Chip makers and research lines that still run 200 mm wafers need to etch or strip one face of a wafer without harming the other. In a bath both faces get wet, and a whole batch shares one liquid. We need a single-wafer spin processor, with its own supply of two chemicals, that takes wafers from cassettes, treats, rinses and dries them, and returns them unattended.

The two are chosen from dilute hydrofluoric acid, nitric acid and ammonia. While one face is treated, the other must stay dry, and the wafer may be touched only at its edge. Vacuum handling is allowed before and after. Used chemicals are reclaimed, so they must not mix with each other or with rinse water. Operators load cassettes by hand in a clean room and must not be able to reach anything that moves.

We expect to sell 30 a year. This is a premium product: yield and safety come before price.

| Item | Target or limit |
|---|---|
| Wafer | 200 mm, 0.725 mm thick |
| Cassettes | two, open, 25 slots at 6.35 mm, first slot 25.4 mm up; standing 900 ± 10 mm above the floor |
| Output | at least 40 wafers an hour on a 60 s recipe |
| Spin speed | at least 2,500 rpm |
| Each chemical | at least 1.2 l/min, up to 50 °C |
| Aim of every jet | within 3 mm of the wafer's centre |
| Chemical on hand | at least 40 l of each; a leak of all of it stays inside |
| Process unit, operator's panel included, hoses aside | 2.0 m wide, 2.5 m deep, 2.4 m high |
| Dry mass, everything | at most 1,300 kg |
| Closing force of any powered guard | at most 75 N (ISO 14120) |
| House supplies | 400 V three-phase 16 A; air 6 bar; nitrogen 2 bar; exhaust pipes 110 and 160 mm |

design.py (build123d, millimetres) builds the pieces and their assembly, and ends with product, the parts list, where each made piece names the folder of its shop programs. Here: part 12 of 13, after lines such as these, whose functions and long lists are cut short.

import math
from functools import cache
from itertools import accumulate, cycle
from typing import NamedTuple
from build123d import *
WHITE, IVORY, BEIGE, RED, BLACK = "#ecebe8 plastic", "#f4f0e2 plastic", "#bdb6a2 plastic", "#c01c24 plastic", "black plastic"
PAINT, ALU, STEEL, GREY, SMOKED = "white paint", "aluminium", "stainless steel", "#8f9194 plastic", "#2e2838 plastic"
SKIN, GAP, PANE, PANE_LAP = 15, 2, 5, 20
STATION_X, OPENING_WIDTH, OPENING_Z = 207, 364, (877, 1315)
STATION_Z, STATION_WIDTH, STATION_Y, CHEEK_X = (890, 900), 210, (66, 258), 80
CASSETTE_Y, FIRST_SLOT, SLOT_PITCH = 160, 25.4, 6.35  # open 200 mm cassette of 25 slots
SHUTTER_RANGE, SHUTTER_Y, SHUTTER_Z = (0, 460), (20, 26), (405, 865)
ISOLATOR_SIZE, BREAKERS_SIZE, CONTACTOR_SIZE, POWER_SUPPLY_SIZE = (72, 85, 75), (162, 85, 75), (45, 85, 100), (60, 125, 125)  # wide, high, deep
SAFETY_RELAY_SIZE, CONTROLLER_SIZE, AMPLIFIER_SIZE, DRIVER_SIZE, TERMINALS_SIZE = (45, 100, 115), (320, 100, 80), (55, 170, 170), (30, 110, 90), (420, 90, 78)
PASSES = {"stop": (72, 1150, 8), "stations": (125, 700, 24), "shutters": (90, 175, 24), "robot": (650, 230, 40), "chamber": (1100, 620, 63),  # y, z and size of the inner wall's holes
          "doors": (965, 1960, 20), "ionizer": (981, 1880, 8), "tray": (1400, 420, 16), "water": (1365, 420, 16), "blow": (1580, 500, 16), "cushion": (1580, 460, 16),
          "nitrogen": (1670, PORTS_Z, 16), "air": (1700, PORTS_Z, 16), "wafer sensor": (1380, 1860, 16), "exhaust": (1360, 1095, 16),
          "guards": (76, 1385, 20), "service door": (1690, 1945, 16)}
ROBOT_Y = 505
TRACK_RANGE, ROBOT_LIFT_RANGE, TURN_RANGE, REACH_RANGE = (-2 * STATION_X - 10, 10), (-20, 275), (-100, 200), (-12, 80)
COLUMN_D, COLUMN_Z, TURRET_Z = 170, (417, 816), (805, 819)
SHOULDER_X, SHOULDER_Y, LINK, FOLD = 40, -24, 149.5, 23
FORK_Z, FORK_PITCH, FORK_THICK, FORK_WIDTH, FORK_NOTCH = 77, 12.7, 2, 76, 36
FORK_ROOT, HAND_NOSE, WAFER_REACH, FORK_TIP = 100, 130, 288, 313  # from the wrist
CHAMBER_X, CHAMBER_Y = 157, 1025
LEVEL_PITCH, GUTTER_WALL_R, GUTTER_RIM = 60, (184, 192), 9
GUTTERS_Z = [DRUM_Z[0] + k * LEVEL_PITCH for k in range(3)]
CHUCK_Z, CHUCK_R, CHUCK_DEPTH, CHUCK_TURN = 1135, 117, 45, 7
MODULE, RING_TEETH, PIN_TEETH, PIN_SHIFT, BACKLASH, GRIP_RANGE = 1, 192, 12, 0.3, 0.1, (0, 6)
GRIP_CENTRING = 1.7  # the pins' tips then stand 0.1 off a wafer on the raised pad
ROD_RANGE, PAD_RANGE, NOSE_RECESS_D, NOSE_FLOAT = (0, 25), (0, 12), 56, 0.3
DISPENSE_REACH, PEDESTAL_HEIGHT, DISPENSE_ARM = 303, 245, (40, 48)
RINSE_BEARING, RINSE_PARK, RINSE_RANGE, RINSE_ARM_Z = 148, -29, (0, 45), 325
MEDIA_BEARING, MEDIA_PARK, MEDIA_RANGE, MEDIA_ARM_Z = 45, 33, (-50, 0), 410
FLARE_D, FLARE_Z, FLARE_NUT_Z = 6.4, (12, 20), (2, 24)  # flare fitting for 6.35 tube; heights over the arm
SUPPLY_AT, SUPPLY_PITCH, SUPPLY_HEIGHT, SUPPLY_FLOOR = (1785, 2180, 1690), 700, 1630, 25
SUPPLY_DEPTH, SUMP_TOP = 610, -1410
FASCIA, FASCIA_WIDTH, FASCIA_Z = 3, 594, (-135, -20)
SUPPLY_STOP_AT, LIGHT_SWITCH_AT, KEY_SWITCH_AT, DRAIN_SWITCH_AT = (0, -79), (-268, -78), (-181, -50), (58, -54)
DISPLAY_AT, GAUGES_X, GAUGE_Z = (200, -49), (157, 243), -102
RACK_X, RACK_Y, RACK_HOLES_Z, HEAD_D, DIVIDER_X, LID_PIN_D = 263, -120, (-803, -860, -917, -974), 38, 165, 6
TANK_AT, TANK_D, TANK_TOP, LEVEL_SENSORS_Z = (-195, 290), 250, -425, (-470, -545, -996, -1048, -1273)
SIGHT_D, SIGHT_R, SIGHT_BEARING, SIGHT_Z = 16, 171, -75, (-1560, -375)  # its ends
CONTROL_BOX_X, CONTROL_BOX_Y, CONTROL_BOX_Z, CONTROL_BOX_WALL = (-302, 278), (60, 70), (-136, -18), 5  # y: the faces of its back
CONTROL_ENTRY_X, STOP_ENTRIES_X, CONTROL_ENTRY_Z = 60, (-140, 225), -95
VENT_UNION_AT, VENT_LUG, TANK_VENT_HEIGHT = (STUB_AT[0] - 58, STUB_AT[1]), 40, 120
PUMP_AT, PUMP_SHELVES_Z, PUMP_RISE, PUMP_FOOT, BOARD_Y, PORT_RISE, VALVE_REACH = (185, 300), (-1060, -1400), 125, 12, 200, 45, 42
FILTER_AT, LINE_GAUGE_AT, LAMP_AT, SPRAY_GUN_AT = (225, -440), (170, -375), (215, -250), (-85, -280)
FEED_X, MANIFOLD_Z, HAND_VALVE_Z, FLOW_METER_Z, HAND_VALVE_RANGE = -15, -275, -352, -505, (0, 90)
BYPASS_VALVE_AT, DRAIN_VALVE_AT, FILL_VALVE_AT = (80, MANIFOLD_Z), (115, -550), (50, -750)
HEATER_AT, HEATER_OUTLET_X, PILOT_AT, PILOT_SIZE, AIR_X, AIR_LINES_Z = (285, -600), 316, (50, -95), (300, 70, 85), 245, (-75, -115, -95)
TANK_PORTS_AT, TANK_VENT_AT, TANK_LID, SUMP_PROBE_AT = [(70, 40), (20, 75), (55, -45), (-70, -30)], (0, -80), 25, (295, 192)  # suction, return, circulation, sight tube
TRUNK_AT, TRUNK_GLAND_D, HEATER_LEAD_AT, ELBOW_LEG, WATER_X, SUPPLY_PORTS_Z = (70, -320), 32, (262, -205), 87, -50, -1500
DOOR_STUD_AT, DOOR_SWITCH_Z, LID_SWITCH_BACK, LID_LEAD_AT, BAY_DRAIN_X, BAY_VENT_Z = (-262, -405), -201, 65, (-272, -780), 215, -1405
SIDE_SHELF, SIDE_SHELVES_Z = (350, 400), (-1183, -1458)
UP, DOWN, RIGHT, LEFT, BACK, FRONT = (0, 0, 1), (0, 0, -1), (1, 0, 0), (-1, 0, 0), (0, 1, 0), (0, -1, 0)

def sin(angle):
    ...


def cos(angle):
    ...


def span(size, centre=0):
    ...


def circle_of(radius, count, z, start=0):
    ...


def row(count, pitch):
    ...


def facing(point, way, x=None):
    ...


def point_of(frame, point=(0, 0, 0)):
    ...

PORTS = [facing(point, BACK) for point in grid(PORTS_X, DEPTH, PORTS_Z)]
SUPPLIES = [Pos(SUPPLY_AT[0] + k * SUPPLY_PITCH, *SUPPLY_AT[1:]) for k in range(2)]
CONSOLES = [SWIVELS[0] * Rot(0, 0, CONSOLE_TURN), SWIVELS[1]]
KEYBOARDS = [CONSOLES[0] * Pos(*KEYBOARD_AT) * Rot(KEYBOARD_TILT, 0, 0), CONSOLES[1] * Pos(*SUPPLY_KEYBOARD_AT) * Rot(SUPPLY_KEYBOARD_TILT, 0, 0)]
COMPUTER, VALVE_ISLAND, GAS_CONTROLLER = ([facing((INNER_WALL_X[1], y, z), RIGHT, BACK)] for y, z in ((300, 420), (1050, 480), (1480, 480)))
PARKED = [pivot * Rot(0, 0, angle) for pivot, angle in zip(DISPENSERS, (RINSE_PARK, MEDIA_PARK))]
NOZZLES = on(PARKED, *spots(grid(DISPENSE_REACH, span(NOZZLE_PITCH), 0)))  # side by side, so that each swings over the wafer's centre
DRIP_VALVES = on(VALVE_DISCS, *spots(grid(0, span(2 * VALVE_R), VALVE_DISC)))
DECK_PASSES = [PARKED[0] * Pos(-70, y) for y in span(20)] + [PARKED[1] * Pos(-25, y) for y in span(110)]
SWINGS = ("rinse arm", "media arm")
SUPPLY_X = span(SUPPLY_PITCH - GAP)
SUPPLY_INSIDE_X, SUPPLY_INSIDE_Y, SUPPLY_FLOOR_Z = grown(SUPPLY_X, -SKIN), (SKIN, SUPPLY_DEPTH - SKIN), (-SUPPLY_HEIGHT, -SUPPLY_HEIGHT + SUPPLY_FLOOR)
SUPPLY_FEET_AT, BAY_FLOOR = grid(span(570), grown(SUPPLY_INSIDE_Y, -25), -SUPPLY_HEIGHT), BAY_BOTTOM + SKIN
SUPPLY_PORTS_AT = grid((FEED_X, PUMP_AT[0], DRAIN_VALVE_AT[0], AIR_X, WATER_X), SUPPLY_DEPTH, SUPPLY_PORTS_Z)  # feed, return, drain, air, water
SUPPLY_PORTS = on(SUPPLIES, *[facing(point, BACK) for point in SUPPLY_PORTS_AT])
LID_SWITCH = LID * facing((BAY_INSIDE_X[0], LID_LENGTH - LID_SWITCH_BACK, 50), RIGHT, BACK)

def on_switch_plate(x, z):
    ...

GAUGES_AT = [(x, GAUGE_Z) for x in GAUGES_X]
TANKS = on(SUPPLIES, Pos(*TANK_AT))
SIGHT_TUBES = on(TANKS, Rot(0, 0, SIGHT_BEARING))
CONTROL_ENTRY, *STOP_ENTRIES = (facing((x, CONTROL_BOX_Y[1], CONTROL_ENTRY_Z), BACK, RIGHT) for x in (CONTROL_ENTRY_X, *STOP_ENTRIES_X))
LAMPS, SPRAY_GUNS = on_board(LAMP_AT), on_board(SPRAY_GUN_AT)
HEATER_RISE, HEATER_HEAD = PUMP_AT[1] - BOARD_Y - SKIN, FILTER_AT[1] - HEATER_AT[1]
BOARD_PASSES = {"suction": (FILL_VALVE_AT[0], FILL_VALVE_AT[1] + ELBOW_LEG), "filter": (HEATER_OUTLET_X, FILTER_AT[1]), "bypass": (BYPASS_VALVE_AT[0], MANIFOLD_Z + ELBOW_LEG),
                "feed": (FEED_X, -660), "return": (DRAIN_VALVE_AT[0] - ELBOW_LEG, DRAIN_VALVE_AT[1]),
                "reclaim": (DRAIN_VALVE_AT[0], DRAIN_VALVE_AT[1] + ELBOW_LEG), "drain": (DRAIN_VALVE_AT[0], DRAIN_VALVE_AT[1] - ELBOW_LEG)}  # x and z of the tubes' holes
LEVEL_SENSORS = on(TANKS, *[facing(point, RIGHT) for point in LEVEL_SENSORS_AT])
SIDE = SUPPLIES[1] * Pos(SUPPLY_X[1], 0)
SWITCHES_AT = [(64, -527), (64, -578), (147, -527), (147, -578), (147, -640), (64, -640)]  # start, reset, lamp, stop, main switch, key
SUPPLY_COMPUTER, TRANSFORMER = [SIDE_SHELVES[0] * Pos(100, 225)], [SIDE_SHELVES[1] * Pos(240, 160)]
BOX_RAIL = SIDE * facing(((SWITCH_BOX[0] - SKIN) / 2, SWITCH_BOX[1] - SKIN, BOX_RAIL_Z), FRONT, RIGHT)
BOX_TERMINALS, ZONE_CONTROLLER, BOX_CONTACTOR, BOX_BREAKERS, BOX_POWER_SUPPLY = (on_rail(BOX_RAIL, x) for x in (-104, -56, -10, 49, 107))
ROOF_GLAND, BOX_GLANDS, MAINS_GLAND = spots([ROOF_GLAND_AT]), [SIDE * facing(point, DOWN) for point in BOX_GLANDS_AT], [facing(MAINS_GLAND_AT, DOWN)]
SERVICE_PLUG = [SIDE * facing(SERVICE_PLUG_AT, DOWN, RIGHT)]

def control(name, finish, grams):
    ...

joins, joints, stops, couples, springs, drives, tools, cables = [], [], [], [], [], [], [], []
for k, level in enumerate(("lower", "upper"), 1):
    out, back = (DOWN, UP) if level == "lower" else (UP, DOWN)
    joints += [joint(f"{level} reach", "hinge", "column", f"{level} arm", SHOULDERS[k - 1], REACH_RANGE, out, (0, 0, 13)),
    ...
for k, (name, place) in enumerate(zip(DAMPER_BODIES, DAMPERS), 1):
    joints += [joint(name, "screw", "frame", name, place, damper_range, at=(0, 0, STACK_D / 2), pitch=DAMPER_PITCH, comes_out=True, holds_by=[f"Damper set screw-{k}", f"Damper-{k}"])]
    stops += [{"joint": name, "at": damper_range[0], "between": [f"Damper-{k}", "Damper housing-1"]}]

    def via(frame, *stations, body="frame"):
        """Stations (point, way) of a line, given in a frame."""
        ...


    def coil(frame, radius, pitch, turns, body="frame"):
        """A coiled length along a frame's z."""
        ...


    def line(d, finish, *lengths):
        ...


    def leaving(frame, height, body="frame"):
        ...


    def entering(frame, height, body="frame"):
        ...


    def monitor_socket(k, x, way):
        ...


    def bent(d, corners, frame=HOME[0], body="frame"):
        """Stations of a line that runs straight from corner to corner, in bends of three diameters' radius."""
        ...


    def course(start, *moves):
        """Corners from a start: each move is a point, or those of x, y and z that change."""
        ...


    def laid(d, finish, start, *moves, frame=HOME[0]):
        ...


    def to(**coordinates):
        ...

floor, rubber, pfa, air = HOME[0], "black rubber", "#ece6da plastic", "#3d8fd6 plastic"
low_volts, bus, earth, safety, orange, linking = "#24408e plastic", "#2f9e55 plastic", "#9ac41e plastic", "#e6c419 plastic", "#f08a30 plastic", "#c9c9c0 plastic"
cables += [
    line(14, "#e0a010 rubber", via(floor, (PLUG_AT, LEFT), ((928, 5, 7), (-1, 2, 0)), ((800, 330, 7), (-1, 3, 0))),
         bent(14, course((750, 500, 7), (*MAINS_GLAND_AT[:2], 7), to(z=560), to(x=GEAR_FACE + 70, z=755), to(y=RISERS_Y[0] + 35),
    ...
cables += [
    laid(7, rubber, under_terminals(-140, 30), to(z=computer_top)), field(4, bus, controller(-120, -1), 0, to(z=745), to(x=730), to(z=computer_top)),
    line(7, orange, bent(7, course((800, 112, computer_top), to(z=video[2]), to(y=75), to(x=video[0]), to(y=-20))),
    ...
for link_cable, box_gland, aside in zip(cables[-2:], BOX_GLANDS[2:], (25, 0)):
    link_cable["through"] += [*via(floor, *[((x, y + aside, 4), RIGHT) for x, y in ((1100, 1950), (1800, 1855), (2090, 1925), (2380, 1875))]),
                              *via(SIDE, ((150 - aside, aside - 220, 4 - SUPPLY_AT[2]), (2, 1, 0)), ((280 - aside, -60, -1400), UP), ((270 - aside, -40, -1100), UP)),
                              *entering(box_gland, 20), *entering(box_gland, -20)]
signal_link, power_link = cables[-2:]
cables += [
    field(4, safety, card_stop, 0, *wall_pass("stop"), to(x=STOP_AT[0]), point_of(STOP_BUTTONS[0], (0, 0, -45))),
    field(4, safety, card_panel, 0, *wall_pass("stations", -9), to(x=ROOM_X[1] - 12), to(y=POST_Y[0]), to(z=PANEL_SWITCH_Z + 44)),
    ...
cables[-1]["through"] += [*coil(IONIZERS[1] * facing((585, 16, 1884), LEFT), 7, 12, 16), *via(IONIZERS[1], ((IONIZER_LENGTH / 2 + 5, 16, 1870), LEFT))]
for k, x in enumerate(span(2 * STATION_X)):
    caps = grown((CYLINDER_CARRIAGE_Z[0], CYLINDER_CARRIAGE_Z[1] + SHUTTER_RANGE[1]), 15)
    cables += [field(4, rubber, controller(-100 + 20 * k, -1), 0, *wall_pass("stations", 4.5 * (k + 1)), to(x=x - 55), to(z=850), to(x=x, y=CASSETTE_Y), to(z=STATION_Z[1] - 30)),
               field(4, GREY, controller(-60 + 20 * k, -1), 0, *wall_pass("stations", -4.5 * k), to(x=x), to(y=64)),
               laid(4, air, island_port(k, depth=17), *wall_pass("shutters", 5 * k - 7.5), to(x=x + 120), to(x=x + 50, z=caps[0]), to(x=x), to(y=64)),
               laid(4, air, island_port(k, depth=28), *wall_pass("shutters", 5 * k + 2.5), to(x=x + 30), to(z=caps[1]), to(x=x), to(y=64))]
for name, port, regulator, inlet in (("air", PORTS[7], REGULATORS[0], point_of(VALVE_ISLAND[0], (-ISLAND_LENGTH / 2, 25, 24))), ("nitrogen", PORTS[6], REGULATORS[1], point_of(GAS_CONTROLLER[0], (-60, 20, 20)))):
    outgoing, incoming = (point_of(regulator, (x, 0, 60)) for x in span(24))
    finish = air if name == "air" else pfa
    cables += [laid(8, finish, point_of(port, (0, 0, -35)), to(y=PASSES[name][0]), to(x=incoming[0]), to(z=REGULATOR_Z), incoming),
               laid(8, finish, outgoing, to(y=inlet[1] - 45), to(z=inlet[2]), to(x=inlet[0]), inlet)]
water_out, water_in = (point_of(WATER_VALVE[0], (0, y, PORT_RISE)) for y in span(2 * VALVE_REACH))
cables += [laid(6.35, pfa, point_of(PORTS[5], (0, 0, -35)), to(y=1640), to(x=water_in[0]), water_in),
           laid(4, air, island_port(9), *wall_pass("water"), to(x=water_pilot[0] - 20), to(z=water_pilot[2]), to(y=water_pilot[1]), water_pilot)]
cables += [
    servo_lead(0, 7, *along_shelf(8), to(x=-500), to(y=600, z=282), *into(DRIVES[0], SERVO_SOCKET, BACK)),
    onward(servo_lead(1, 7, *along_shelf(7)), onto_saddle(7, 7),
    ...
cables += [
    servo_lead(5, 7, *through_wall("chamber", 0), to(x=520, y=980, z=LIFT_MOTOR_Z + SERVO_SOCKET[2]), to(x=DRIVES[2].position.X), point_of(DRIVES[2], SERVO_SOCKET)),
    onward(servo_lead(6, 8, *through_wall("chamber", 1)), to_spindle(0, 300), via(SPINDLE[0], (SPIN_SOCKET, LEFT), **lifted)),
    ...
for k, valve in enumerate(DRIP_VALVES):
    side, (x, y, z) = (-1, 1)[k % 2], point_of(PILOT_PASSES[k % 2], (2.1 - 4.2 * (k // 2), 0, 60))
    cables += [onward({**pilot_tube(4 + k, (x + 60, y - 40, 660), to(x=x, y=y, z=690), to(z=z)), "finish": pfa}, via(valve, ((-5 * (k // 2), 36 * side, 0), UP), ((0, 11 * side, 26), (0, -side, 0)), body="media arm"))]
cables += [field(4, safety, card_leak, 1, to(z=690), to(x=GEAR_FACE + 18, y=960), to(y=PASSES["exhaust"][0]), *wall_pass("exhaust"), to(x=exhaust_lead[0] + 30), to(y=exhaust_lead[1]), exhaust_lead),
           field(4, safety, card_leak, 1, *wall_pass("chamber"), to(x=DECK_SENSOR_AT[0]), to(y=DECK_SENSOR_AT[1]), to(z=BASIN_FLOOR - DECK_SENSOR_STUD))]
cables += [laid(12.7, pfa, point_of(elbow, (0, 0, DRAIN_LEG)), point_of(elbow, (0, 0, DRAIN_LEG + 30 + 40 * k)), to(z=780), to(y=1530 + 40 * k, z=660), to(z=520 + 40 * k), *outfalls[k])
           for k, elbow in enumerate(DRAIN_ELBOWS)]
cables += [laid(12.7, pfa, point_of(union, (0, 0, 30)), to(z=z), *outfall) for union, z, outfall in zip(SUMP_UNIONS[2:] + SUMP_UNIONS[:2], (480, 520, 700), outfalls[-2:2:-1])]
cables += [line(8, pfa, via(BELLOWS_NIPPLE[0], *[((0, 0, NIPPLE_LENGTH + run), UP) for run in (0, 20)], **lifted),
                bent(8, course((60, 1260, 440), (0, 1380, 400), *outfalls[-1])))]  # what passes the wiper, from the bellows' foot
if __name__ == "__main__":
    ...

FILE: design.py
    # Water and nitrogen to the rinse arm, and one chemical from each cabinet to the media arm: PFA tube 6.35.
    feeds = [[water_out, to(y=1370)], [point_of(GAS_CONTROLLER[0], (60, 20, 20)), to(y=PASSES["blow"][0])],
             *[[point_of(port, (0, 0, -35)), to(y=1720), to(z=z)] for port, z in zip(PORTS[:2], (600, 580))]]
    for k, (feed, deck_pass, tip) in enumerate(zip(feeds, DECK_PASSES, NOZZLES)):
        arm, pivot, side = SWINGS[k // 2], PARKED[k // 2], (-1, 1)[k % 2]
        top = (RINSE_ARM_Z, MEDIA_ARM_Z)[k // 2] + DISPENSE_ARM[1]
        x, y, z = point_of(deck_pass, (0, 0, 60))
        riser = bent(6.35, course(*feed, to(x=x), to(y=y), to(z=z)))
        spout = [*via(pivot, ((30, 7 * side, top + 24), RIGHT), body=arm), *via(tip, ((-45, 0, top + FLARE_NUT_Z[1] + 30), RIGHT), ((0, 0, top + FLARE_NUT_Z[1]), DOWN), body=arm)]
        if arm == "rinse arm":
            cables += [line(6.35, pfa, riser, via(pivot, ((-58, 9 * side, top - 40), UP), body=arm), spout)]
        else:
            lower, upper = DRIP_VALVES[k - 2::2]
            cables += [line(6.35, pfa, riser, via(lower, ((-42, 8 * side, -25), UP), ((-22, 0, 8), RIGHT), body=arm)),
                       line(6.35, pfa, via(lower, ((22, 0, 8), RIGHT), ((48, 0, 34), UP), body=arm), via(upper, ((22, 0, 8), LEFT), body=arm)),
                       line(6.35, pfa, via(upper, ((-22, 0, 8), LEFT), ((-52, 0, 55), UP), body=arm), spout)]

    # Supply cabinets, 3 x 230 V 10 A from the link cable: main switch, residual-current breaker; two phases through the contactor and the zone controller
    #   to the heaters (6.5 A each), the third to the transformer (computer and monitor, 1 A) and to the 24 V supply.
    # 24 V 2 A and the fieldbus to each valve terminal, which serves level and leak sensors, flow controller, exhaust switch, selectors and lamp.
    # Stop circuit: lid switch, door switch and stop button of both cabinets in series, with the service plug and the start and stop buttons, to the contactor and the link cable.
    def box_pole(unit, size, x, side, depth=30):
        """A line's end on top of (1) or under (-1) a unit in the switch box."""
        return via(unit[0], ((x, side * size[1] / 2, depth), (0, -side, 0)))

    def backward(stations):
        return [[body, point, [-v for v in way]] for body, point, way in reversed(stations)]

    def box_wire(d, finish, side, depth, *ends):
        """A bow between two units in the switch box."""
        (a, za), (b, zb) = ((point_of(BOX_RAIL.inverse() * unit[0])[0] + x, side * size[1] / 2) for unit, size, x in ends)
        return laid(d, finish, (a, za, depth), to(y=side * 85), to(x=b), to(y=zb), frame=BOX_RAIL)

    strip, zones, fuses, box_source = (BOX_TERMINALS, TERMINALS_SIZE), (ZONE_CONTROLLER, SAFETY_RELAY_SIZE), (BOX_BREAKERS, BREAKERS_SIZE), (BOX_POWER_SUPPLY, POWER_SUPPLY_SIZE)
    box_contactor, buttons = (BOX_CONTACTOR, CONTACTOR_SIZE), [on_switch_plate(*at)[0] for at in SWITCHES_AT]
    main_switch, computer_inlet = buttons.pop(4), point_of(SUPPLY_COMPUTER[0], (0, 153, 60))
    power_link["through"] += via(main_switch, ((50, 8, -85), LEFT), ((5, 0, -40), UP))
    signal_link["through"] += box_pole(*strip, 18, -1, 14)
    cables += [
        line(5, BLACK, via(main_switch, ((-5, 0, -40), DOWN)), box_pole(*fuses, 0, -1, 44)),
        box_wire(5, BLACK, 1, 30, (*fuses, -18), (*box_contactor, -9)), box_wire(5, BLACK, -1, 30, (*box_contactor, 0), (*zones, 0)), box_wire(5, BLACK, 1, 30, (*fuses, 18), (*box_source, 0)),
        box_wire(5, BLACK, 1, 12, (*fuses, 0), (*strip, 18)), box_wire(4, low_volts, -1, 20, (*box_source, 0), (*strip, 9)), box_wire(4, safety, 1, 20, (*strip, 9), (*box_contactor, 14)),
        *[line(4, GREY, entering(button, -40), box_pole(*strip, x, -1, 48)) for button, x in zip(buttons, row(5, 9))],
        line(4, safety, entering(SERVICE_PLUG[0], -SKIN), via(SIDE, ((60, 130, -665), BACK)), box_pole(*strip, -18, -1, 36)),
        line(2, RED, leaving(SERVICE_PLUG[0], 38), via(SIDE, ((0, 20, -790), LEFT))),
        line(7, rubber, backward(box_pole(*strip, -9, -1)), leaving(BOX_GLANDS[0], -20), leaving(BOX_GLANDS[0], 20), via(SUPPLY_COMPUTER[0], ((20, -60, 215), DOWN))),
        line(8, rubber, backward(box_pole(*strip, 0, -1)), leaving(BOX_GLANDS[1], -20), leaving(BOX_GLANDS[1], 20),
             via(SIDE, ((200, -25, SIDE_SHELVES_Z[0]), DOWN)), via(TRANSFORMER[0], ((-20, -80, 135), DOWN))),
        laid(7, rubber, point_of(TRANSFORMER[0], (0, 128, 90)), to(y=SUPPLY_AT[1] + SIDE_SHELF[1] + 60), to(x=SUPPLY_COMPUTER[0].position.X),
             to(z=computer_inlet[2]), computer_inlet),  # the transformer's secondary
        line(8, rubber, monitor_socket(1, 120, DOWN), via(CONSOLES[1], ((-77, -74, -52), (0.3, 0.7, -1)), body="supply console"),
             via(SIDE, ((-70, -75, -580), DOWN), ((-10, -60, -715), (2, 0.4, -3)), ((90, -20, -860), (2, 1, -2))), via(SUPPLY_COMPUTER[0], ((50, -110, 215), DOWN))),
        line(4, BEIGE, via(KEYBOARDS[1], ((160, -100, 0), DOWN), body="supply console"), via(SIDE, ((-45, -90, -600), DOWN), ((10, -70, -850), DOWN)),
             coil(SIDE * facing((30, -50, -985), (1, 0, -0.3)), 9, 9, 12), via(SUPPLY_COMPUTER[0], ((110, -150, 170), BACK), ((80, -100, 190), LEFT)))]

    # Each cabinet, in heat-formed PFA tube 12.7, 2 bar: the fill valve lets the feed pump draw from tank or canister; then heater, filter or its bypass,
    #   and the tee, which returns to the tank what hand valve and flow controller don't pass to the machine (1.5 l/min).
    #   The return pump sends used chemical through the drain valve to the tank or to the drain port.
    port_y, rear_y, union_y, pilot_y = BOARD_Y - PORT_RISE, 520, SUPPLY_DEPTH - 35, BOARD_Y - PILOT_SIZE[2]
    pilot_x, pilot_z = span(PILOT_SIZE[0], PILOT_AT[0]), span(PILOT_SIZE[1], PILOT_AT[1])
    pumps_z = [z + PUMP_RISE for z in PUMP_SHELVES_Z]
    inserts = [point_of(CONTROL_ENTRY, place) for place in circle_of(7, 8, -10)]
    inlets, outlets = ([(PUMP_AT[0] + x, PUMP_AT[1] + y, z) for z in pumps_z] for x, y in ((0, -88), (-120, 0)))
    suction, reclaim, circulation, balance = ((TANK_AT[0] + x, TANK_AT[1] + y, TANK_TOP + TANK_LID + 30) for x, y in TANK_PORTS_AT)

    def port_of(unit, right=0, up=0):
        return unit[0] + right, port_y, unit[1] + up

    def out_at_rear():
        return [to(y=rear_y), to(z=SUPPLY_PORTS_Z), to(y=union_y)]

    plumbing = [
        [(*suction[:2], SUPPLY_FLOOR_Z[1] + SKIN + 10), to(z=-310), to(x=FILL_VALVE_AT[0]), to(z=BOARD_PASSES["suction"][1]), to(y=port_y), port_of(FILL_VALVE_AT, up=VALVE_REACH)],
        [port_of(FILL_VALVE_AT, VALVE_REACH), to(x=PUMP_AT[0]), to(z=pumps_z[0]), inlets[0]],
        [outlets[0], to(x=25), to(z=-795), to(x=HEATER_AT[0]), to(z=HEATER_AT[1] - HEATER_HEAD + 10)],
        [(HEATER_OUTLET_X, PUMP_AT[1] - 45, FILTER_AT[1]), to(y=port_y), port_of(FILTER_AT, 50)],
        [port_of(FILTER_AT, -50), to(x=BYPASS_VALVE_AT[0]), port_of(BYPASS_VALVE_AT, up=-VALVE_REACH)],
        [(HEATER_AT[0], PUMP_AT[1], FILTER_AT[1] + 30), to(z=BOARD_PASSES["bypass"][1]), to(x=BYPASS_VALVE_AT[0]), to(y=port_y), port_of(BYPASS_VALVE_AT, up=VALVE_REACH)],
        [port_of(BYPASS_VALVE_AT, -VALVE_REACH), to(x=FEED_X + 20)],
        [(FEED_X, port_y, MANIFOLD_Z + 18), to(z=-200), to(x=circulation[0]), to(y=circulation[1]), circulation],
        [(FEED_X, port_y, MANIFOLD_Z - 18), to(z=HAND_VALVE_Z + 45)], [(FEED_X, port_y, HAND_VALVE_Z - 45), to(z=FLOW_METER_Z + 90)],
        [(FEED_X, port_y, FLOW_METER_Z - 90), to(z=BOARD_PASSES["feed"][1]), *out_at_rear()],
        [(PUMP_AT[0], union_y, SUPPLY_PORTS_Z), to(y=port_y), to(z=pumps_z[1]), inlets[1]],
        [outlets[1], to(x=BOARD_PASSES["return"][0]), to(y=470), to(z=DRAIN_VALVE_AT[1]), to(y=port_y), port_of(DRAIN_VALVE_AT, -VALVE_REACH)],
        [port_of(DRAIN_VALVE_AT, up=VALVE_REACH), to(z=BOARD_PASSES["reclaim"][1]), to(y=reclaim[1]), to(z=-320), to(x=reclaim[0]), reclaim],
        [port_of(DRAIN_VALVE_AT, up=-VALVE_REACH), to(z=BOARD_PASSES["drain"][1]), *out_at_rear()]]

    for k, supply in enumerate(SUPPLIES):
        def local(d, finish, *corners):
            return laid(d, finish, *corners, frame=supply)

        def from_fascia(finish, control, place, level, end=pilot_y):
            """From a control's back, across the control box at a level of y and through a place in its gland."""
            x, _, z = inserts[place]
            return local(4, finish, (control[0], 40 - FASCIA, control[1]), to(y=level), to(x=x, z=z), to(y=end))

        def trunk_line(n, d, finish, end, *corners):
            """On through the side glands to the switch box; the left cabinet's lines cross under the right one's top."""
            y, z = TRUNK_AT[0] + 7 * cos(45 * n + 180 * k), TRUNK_AT[1] + 7 * sin(45 * n + 180 * k)
            across_top = [] if k else [to(x=SUPPLY_PITCH - 290 + 8 * n), to(y=CONTROL_BOX_Y[1] + 15, z=-230), to(z=-22 - 7 * n), to(x=SUPPLY_PITCH + 290 - 8 * n), to(z=-230), to(y=y, z=z)]
            return line(d, finish, bent(d, course(*corners, to(y=y), to(z=z), *across_top, to(x=(1 - k) * SUPPLY_PITCH + SUPPLY_X[1] + 24)), supply), end)

        cables += [local(12.7, pfa, *run) for run in plumbing]
        # The tank breathes into the exhaust stub, by a line that rises all the way.
        cables += [local(12.7, pfa, (TANK_AT[0] + TANK_VENT_AT[0], TANK_AT[1] + TANK_VENT_AT[1], TANK_TOP + TANK_LID + TANK_VENT_HEIGHT), to(z=-190), (-170, 330, -140), (*VENT_UNION_AT, -100), to(z=-SKIN - 30)),
                   line(6.35, pfa, via(SIGHT_TUBES[k], ((SIGHT_R, 0, SIGHT_Z[1]), UP)), via(TANKS[k], ((-40, -130, SIGHT_Z[1] + 100), (-1, 1, 0))), via(supply, (balance, DOWN)))]
        cables += [line(12.7, pfa, via(supply, ((RACK_X - 5, -170, BAY_FLOOR + 10), UP), ((RACK_X - 5, -170, -990), UP), ((180, -170, -900), LEFT), ((110, -105, -880), BACK),
                                       ((232, 5, -880), (1, 3, 0)), ((150, 95, -885), LEFT), (port_of(FILL_VALVE_AT, up=-VALVE_REACH), UP))),
                   local(6.35, pfa, port_of(FILTER_AT, 10, 25), to(z=LINE_GAUGE_AT[1]), port_of(LINE_GAUGE_AT, 28)),
                   line(9, pfa, via(SPRAY_GUNS[k], ((0, -170, 100), FRONT)), coil(supply * facing((SPRAY_GUN_AT[0], 100, -520), DOWN), 30, 22, 28),
                        bent(9, course((WATER_X, 120, -1220), to(z=SUPPLY_PORTS_Z), to(y=union_y)), supply))]
        for n, (outlet, port) in enumerate(zip(SUPPLY_PORTS[len(SUPPLY_PORTS_AT) * k:], (PORTS[k], PORTS[k + 2]))):
            aisle = SUPPLY_AT[1] + SUPPLY_DEPTH + 260 - 20 * (k + 2 * n)
            cables += [line(12.7, pfa, leaving(outlet, 30), via(floor, ((outlet.position.X - 260, aisle, 7), LEFT), ((1400, aisle, 7), LEFT), ((port.position.X + 250, aisle - 800, 7), (-1, -1, 0))), entering(port, 30))]

        # Air at 6 bar: rear port, valve terminal, both pumps with their gauges, three valves.
        cables += [local(8, air, (pilot_x[1], 165, AIR_LINES_Z[0]), to(x=AIR_X), *out_at_rear()),
                   *[local(8, air, (pilot_x[1], 165, level), to(x=AIR_X), to(y=y), to(z=z), to(x=PUMP_AT[0]), to(y=PUMP_AT[1] + 88)) for level, y, z in zip(AIR_LINES_Z[1:], (445, 470), pumps_z)],
                   from_fascia(air, GAUGES_AT[0], 1, 46), from_fascia(air, GAUGES_AT[1], 0, 51),
                   from_fascia(pfa, DISPLAY_AT, 7, 51, CONTROL_BOX_Y[1] + 22),  # the exhaust switch feels the cabinet's suction
                   local(4, air, inserts[2], to(y=pilot_y)),  # 5 l/min purge the control box
                   *[local(4, pfa, (x, 135, pilot_z[0]), to(z=-160), to(y=82), to(z=z), to(y=BOARD_Y - 100)) for x, z in (BYPASS_VALVE_AT, DRAIN_VALVE_AT, FILL_VALVE_AT)]]
        sensors = LEVEL_SENSORS[:len(LEVEL_SENSORS_Z)]
        cables += [*[from_fascia(GREY, *ends) for ends in ((LIGHT_SWITCH_AT, 3, 47), (KEY_SWITCH_AT, 4, 51), (DRAIN_SWITCH_AT, 5, 46), (DISPLAY_AT, 6, 46))],
                   *[local(4, GREY, point_of(SUPPLIES[0].inverse() * sensor, (0, 0, -60)), to(x=-292 - 6 * n), to(z=pilot_z[0] + 10 + 12 * n), to(x=pilot_x[0])) for n, sensor in enumerate(sensors)],
                   local(4, GREY, (*SUMP_PROBE_AT, PUMP_SHELVES_Z[1] + 20), to(z=-150), to(x=190), to(z=pilot_z[0])),
                   local(4, GREY, (LAMP_AT[0], 185, LAMP_AT[1] + 18), to(z=-165), to(x=175), to(z=pilot_z[0])),
                   local(4, GREY, (FEED_X - 22, 172, FLOW_METER_Z), to(x=FEED_X - 38), to(z=pilot_z[0])),
                   local(4, GREY, point_of(LID_SWITCH, (-18, 0, 6)), point_of(LID_SWITCH, (-60, 0, 6)), (LID_LEAD_AT[0], -25, LID_LEAD_AT[1]), to(y=36), to(x=-305), to(z=DOOR_SWITCH_Z),
                         to(x=-60, y=SKIN + 6), to(x=-18)),
                   local(4, safety, (18, SKIN + 6, DOOR_SWITCH_Z), to(x=34), to(y=60), (STOP_ENTRIES_X[0], 105, -165), to(z=CONTROL_ENTRY_Z), to(y=52),
                         to(x=0, z=SUPPLY_STOP_AT[1]), to(y=45 - FASCIA)),
                   trunk_line(0, 6, rubber, box_pole(*zones, 16 * k - 8, 1, 60), (HEATER_AT[0] + 25, PUMP_AT[1] - 25, FILTER_AT[1] + 20), to(z=HEATER_LEAD_AT[1]), to(x=HEATER_LEAD_AT[0])),
                   trunk_line(1, 4, low_volts, box_pole(*strip, 9 * k, 1, 32), (130, 135, pilot_z[0]), to(z=-185), to(x=230)),
                   trunk_line(2, 5, bus, box_pole(*strip, 9 * k - 18, 1, 44), (160, 135, pilot_z[0]), to(z=-175), to(x=250)),
                   trunk_line(3, 4, safety, box_pole(*strip, 9 * k, 1, 44), (0, 45 - FASCIA, SUPPLY_STOP_AT[1] + 5), to(y=52),
                              to(x=150), to(x=STOP_ENTRIES_X[1], z=CONTROL_ENTRY_Z), to(y=105), to(z=-145), to(x=240))]

    # ---- One wafer from station A to the chuck, through etch, rinse and spin
    def reach(radius):
        """The shoulder angle that carries a wafer's centre so far from the robot's axis."""
        return round(FOLD + math.degrees(math.asin((radius + SHOULDER_Y - WAFER_REACH) / (2 * LINK))), 1)

    fork_top = TURRET_Z[1] + FORK_Z + FORK_THICK
    slot, hand_over = round(STATION_Z[1] + FIRST_SLOT + 12 * SLOT_PITCH - fork_top), CHUCK_Z + PAD_RANGE[1] - fork_top
    levels = [z + LEVEL_PITCH + 2 - CHUCK_Z for z in GUTTERS_Z]
    show = [{"move": {"shutter A": SHUTTER_RANGE[1], "shutter B": SHUTTER_RANGE[1]}, "seconds": 0.5},
            {"move": {"track": -2 * STATION_X, "robot lift": slot - 3}, "seconds": 0.5},
            {"move": {"lower reach": reach(ROBOT_Y - CASSETTE_Y), "locking rod": ROD_RANGE[1]}, "seconds": 0.4},
            {"move": {"robot lift": slot + 1}, "seconds": 0.1},
            {"move": {"lower reach": REACH_RANGE[0], "spin": -GRIP_RANGE[1], "grip": GRIP_RANGE[1]}, "seconds": 0.4},
            {"move": {"track": CHAMBER_X - STATION_X, "robot lift": hand_over + 4, "robot turn": 180, "wafer pad": PAD_RANGE[1]}, "seconds": 1},
            {"move": {"lower reach": reach(CHAMBER_Y - ROBOT_Y)}, "seconds": 0.5},
            {"move": {"robot lift": hand_over - 5}, "seconds": 0.1},
            {"move": {"lower reach": 0}, "seconds": 0.4},
            {"move": {"spin": -GRIP_CENTRING, "grip": GRIP_CENTRING}, "seconds": 0.15},  # the pad's vacuum is eased while the pins' tips centre the wafer
            {"move": {"spin": -GRIP_RANGE[1], "grip": GRIP_RANGE[1], "wafer pad": 0}, "seconds": 0.25},
            {"move": {"spin": 0, "grip": 0}, "seconds": 0.15},
            {"move": {"locking rod": 0, "chuck lift": levels[0], "media arm": -MEDIA_PARK, "robot turn": 0, "robot lift": slot, "track": 0}, "seconds": 0.9},
            {"move": {"spin": 720, "media arm": MEDIA_RANGE[0] + 3, "upper reach": reach(ROBOT_Y - CASSETTE_Y)}, "seconds": 0.8, "steady": True},
            {"move": {"spin": 1080, "chuck lift": levels[2], "media arm": 0, "rinse arm": -RINSE_PARK, "upper reach": 0}, "seconds": 0.6, "steady": True},
            {"move": {"spin": 2160}, "seconds": 0.6, "steady": True},
            {"move": {"chuck lift": 0, "rinse arm": 0, "robot lift": 0}, "seconds": 0.4},
            {"move": {"shutter A": 0, "shutter B": 0}, "seconds": 0.4}]
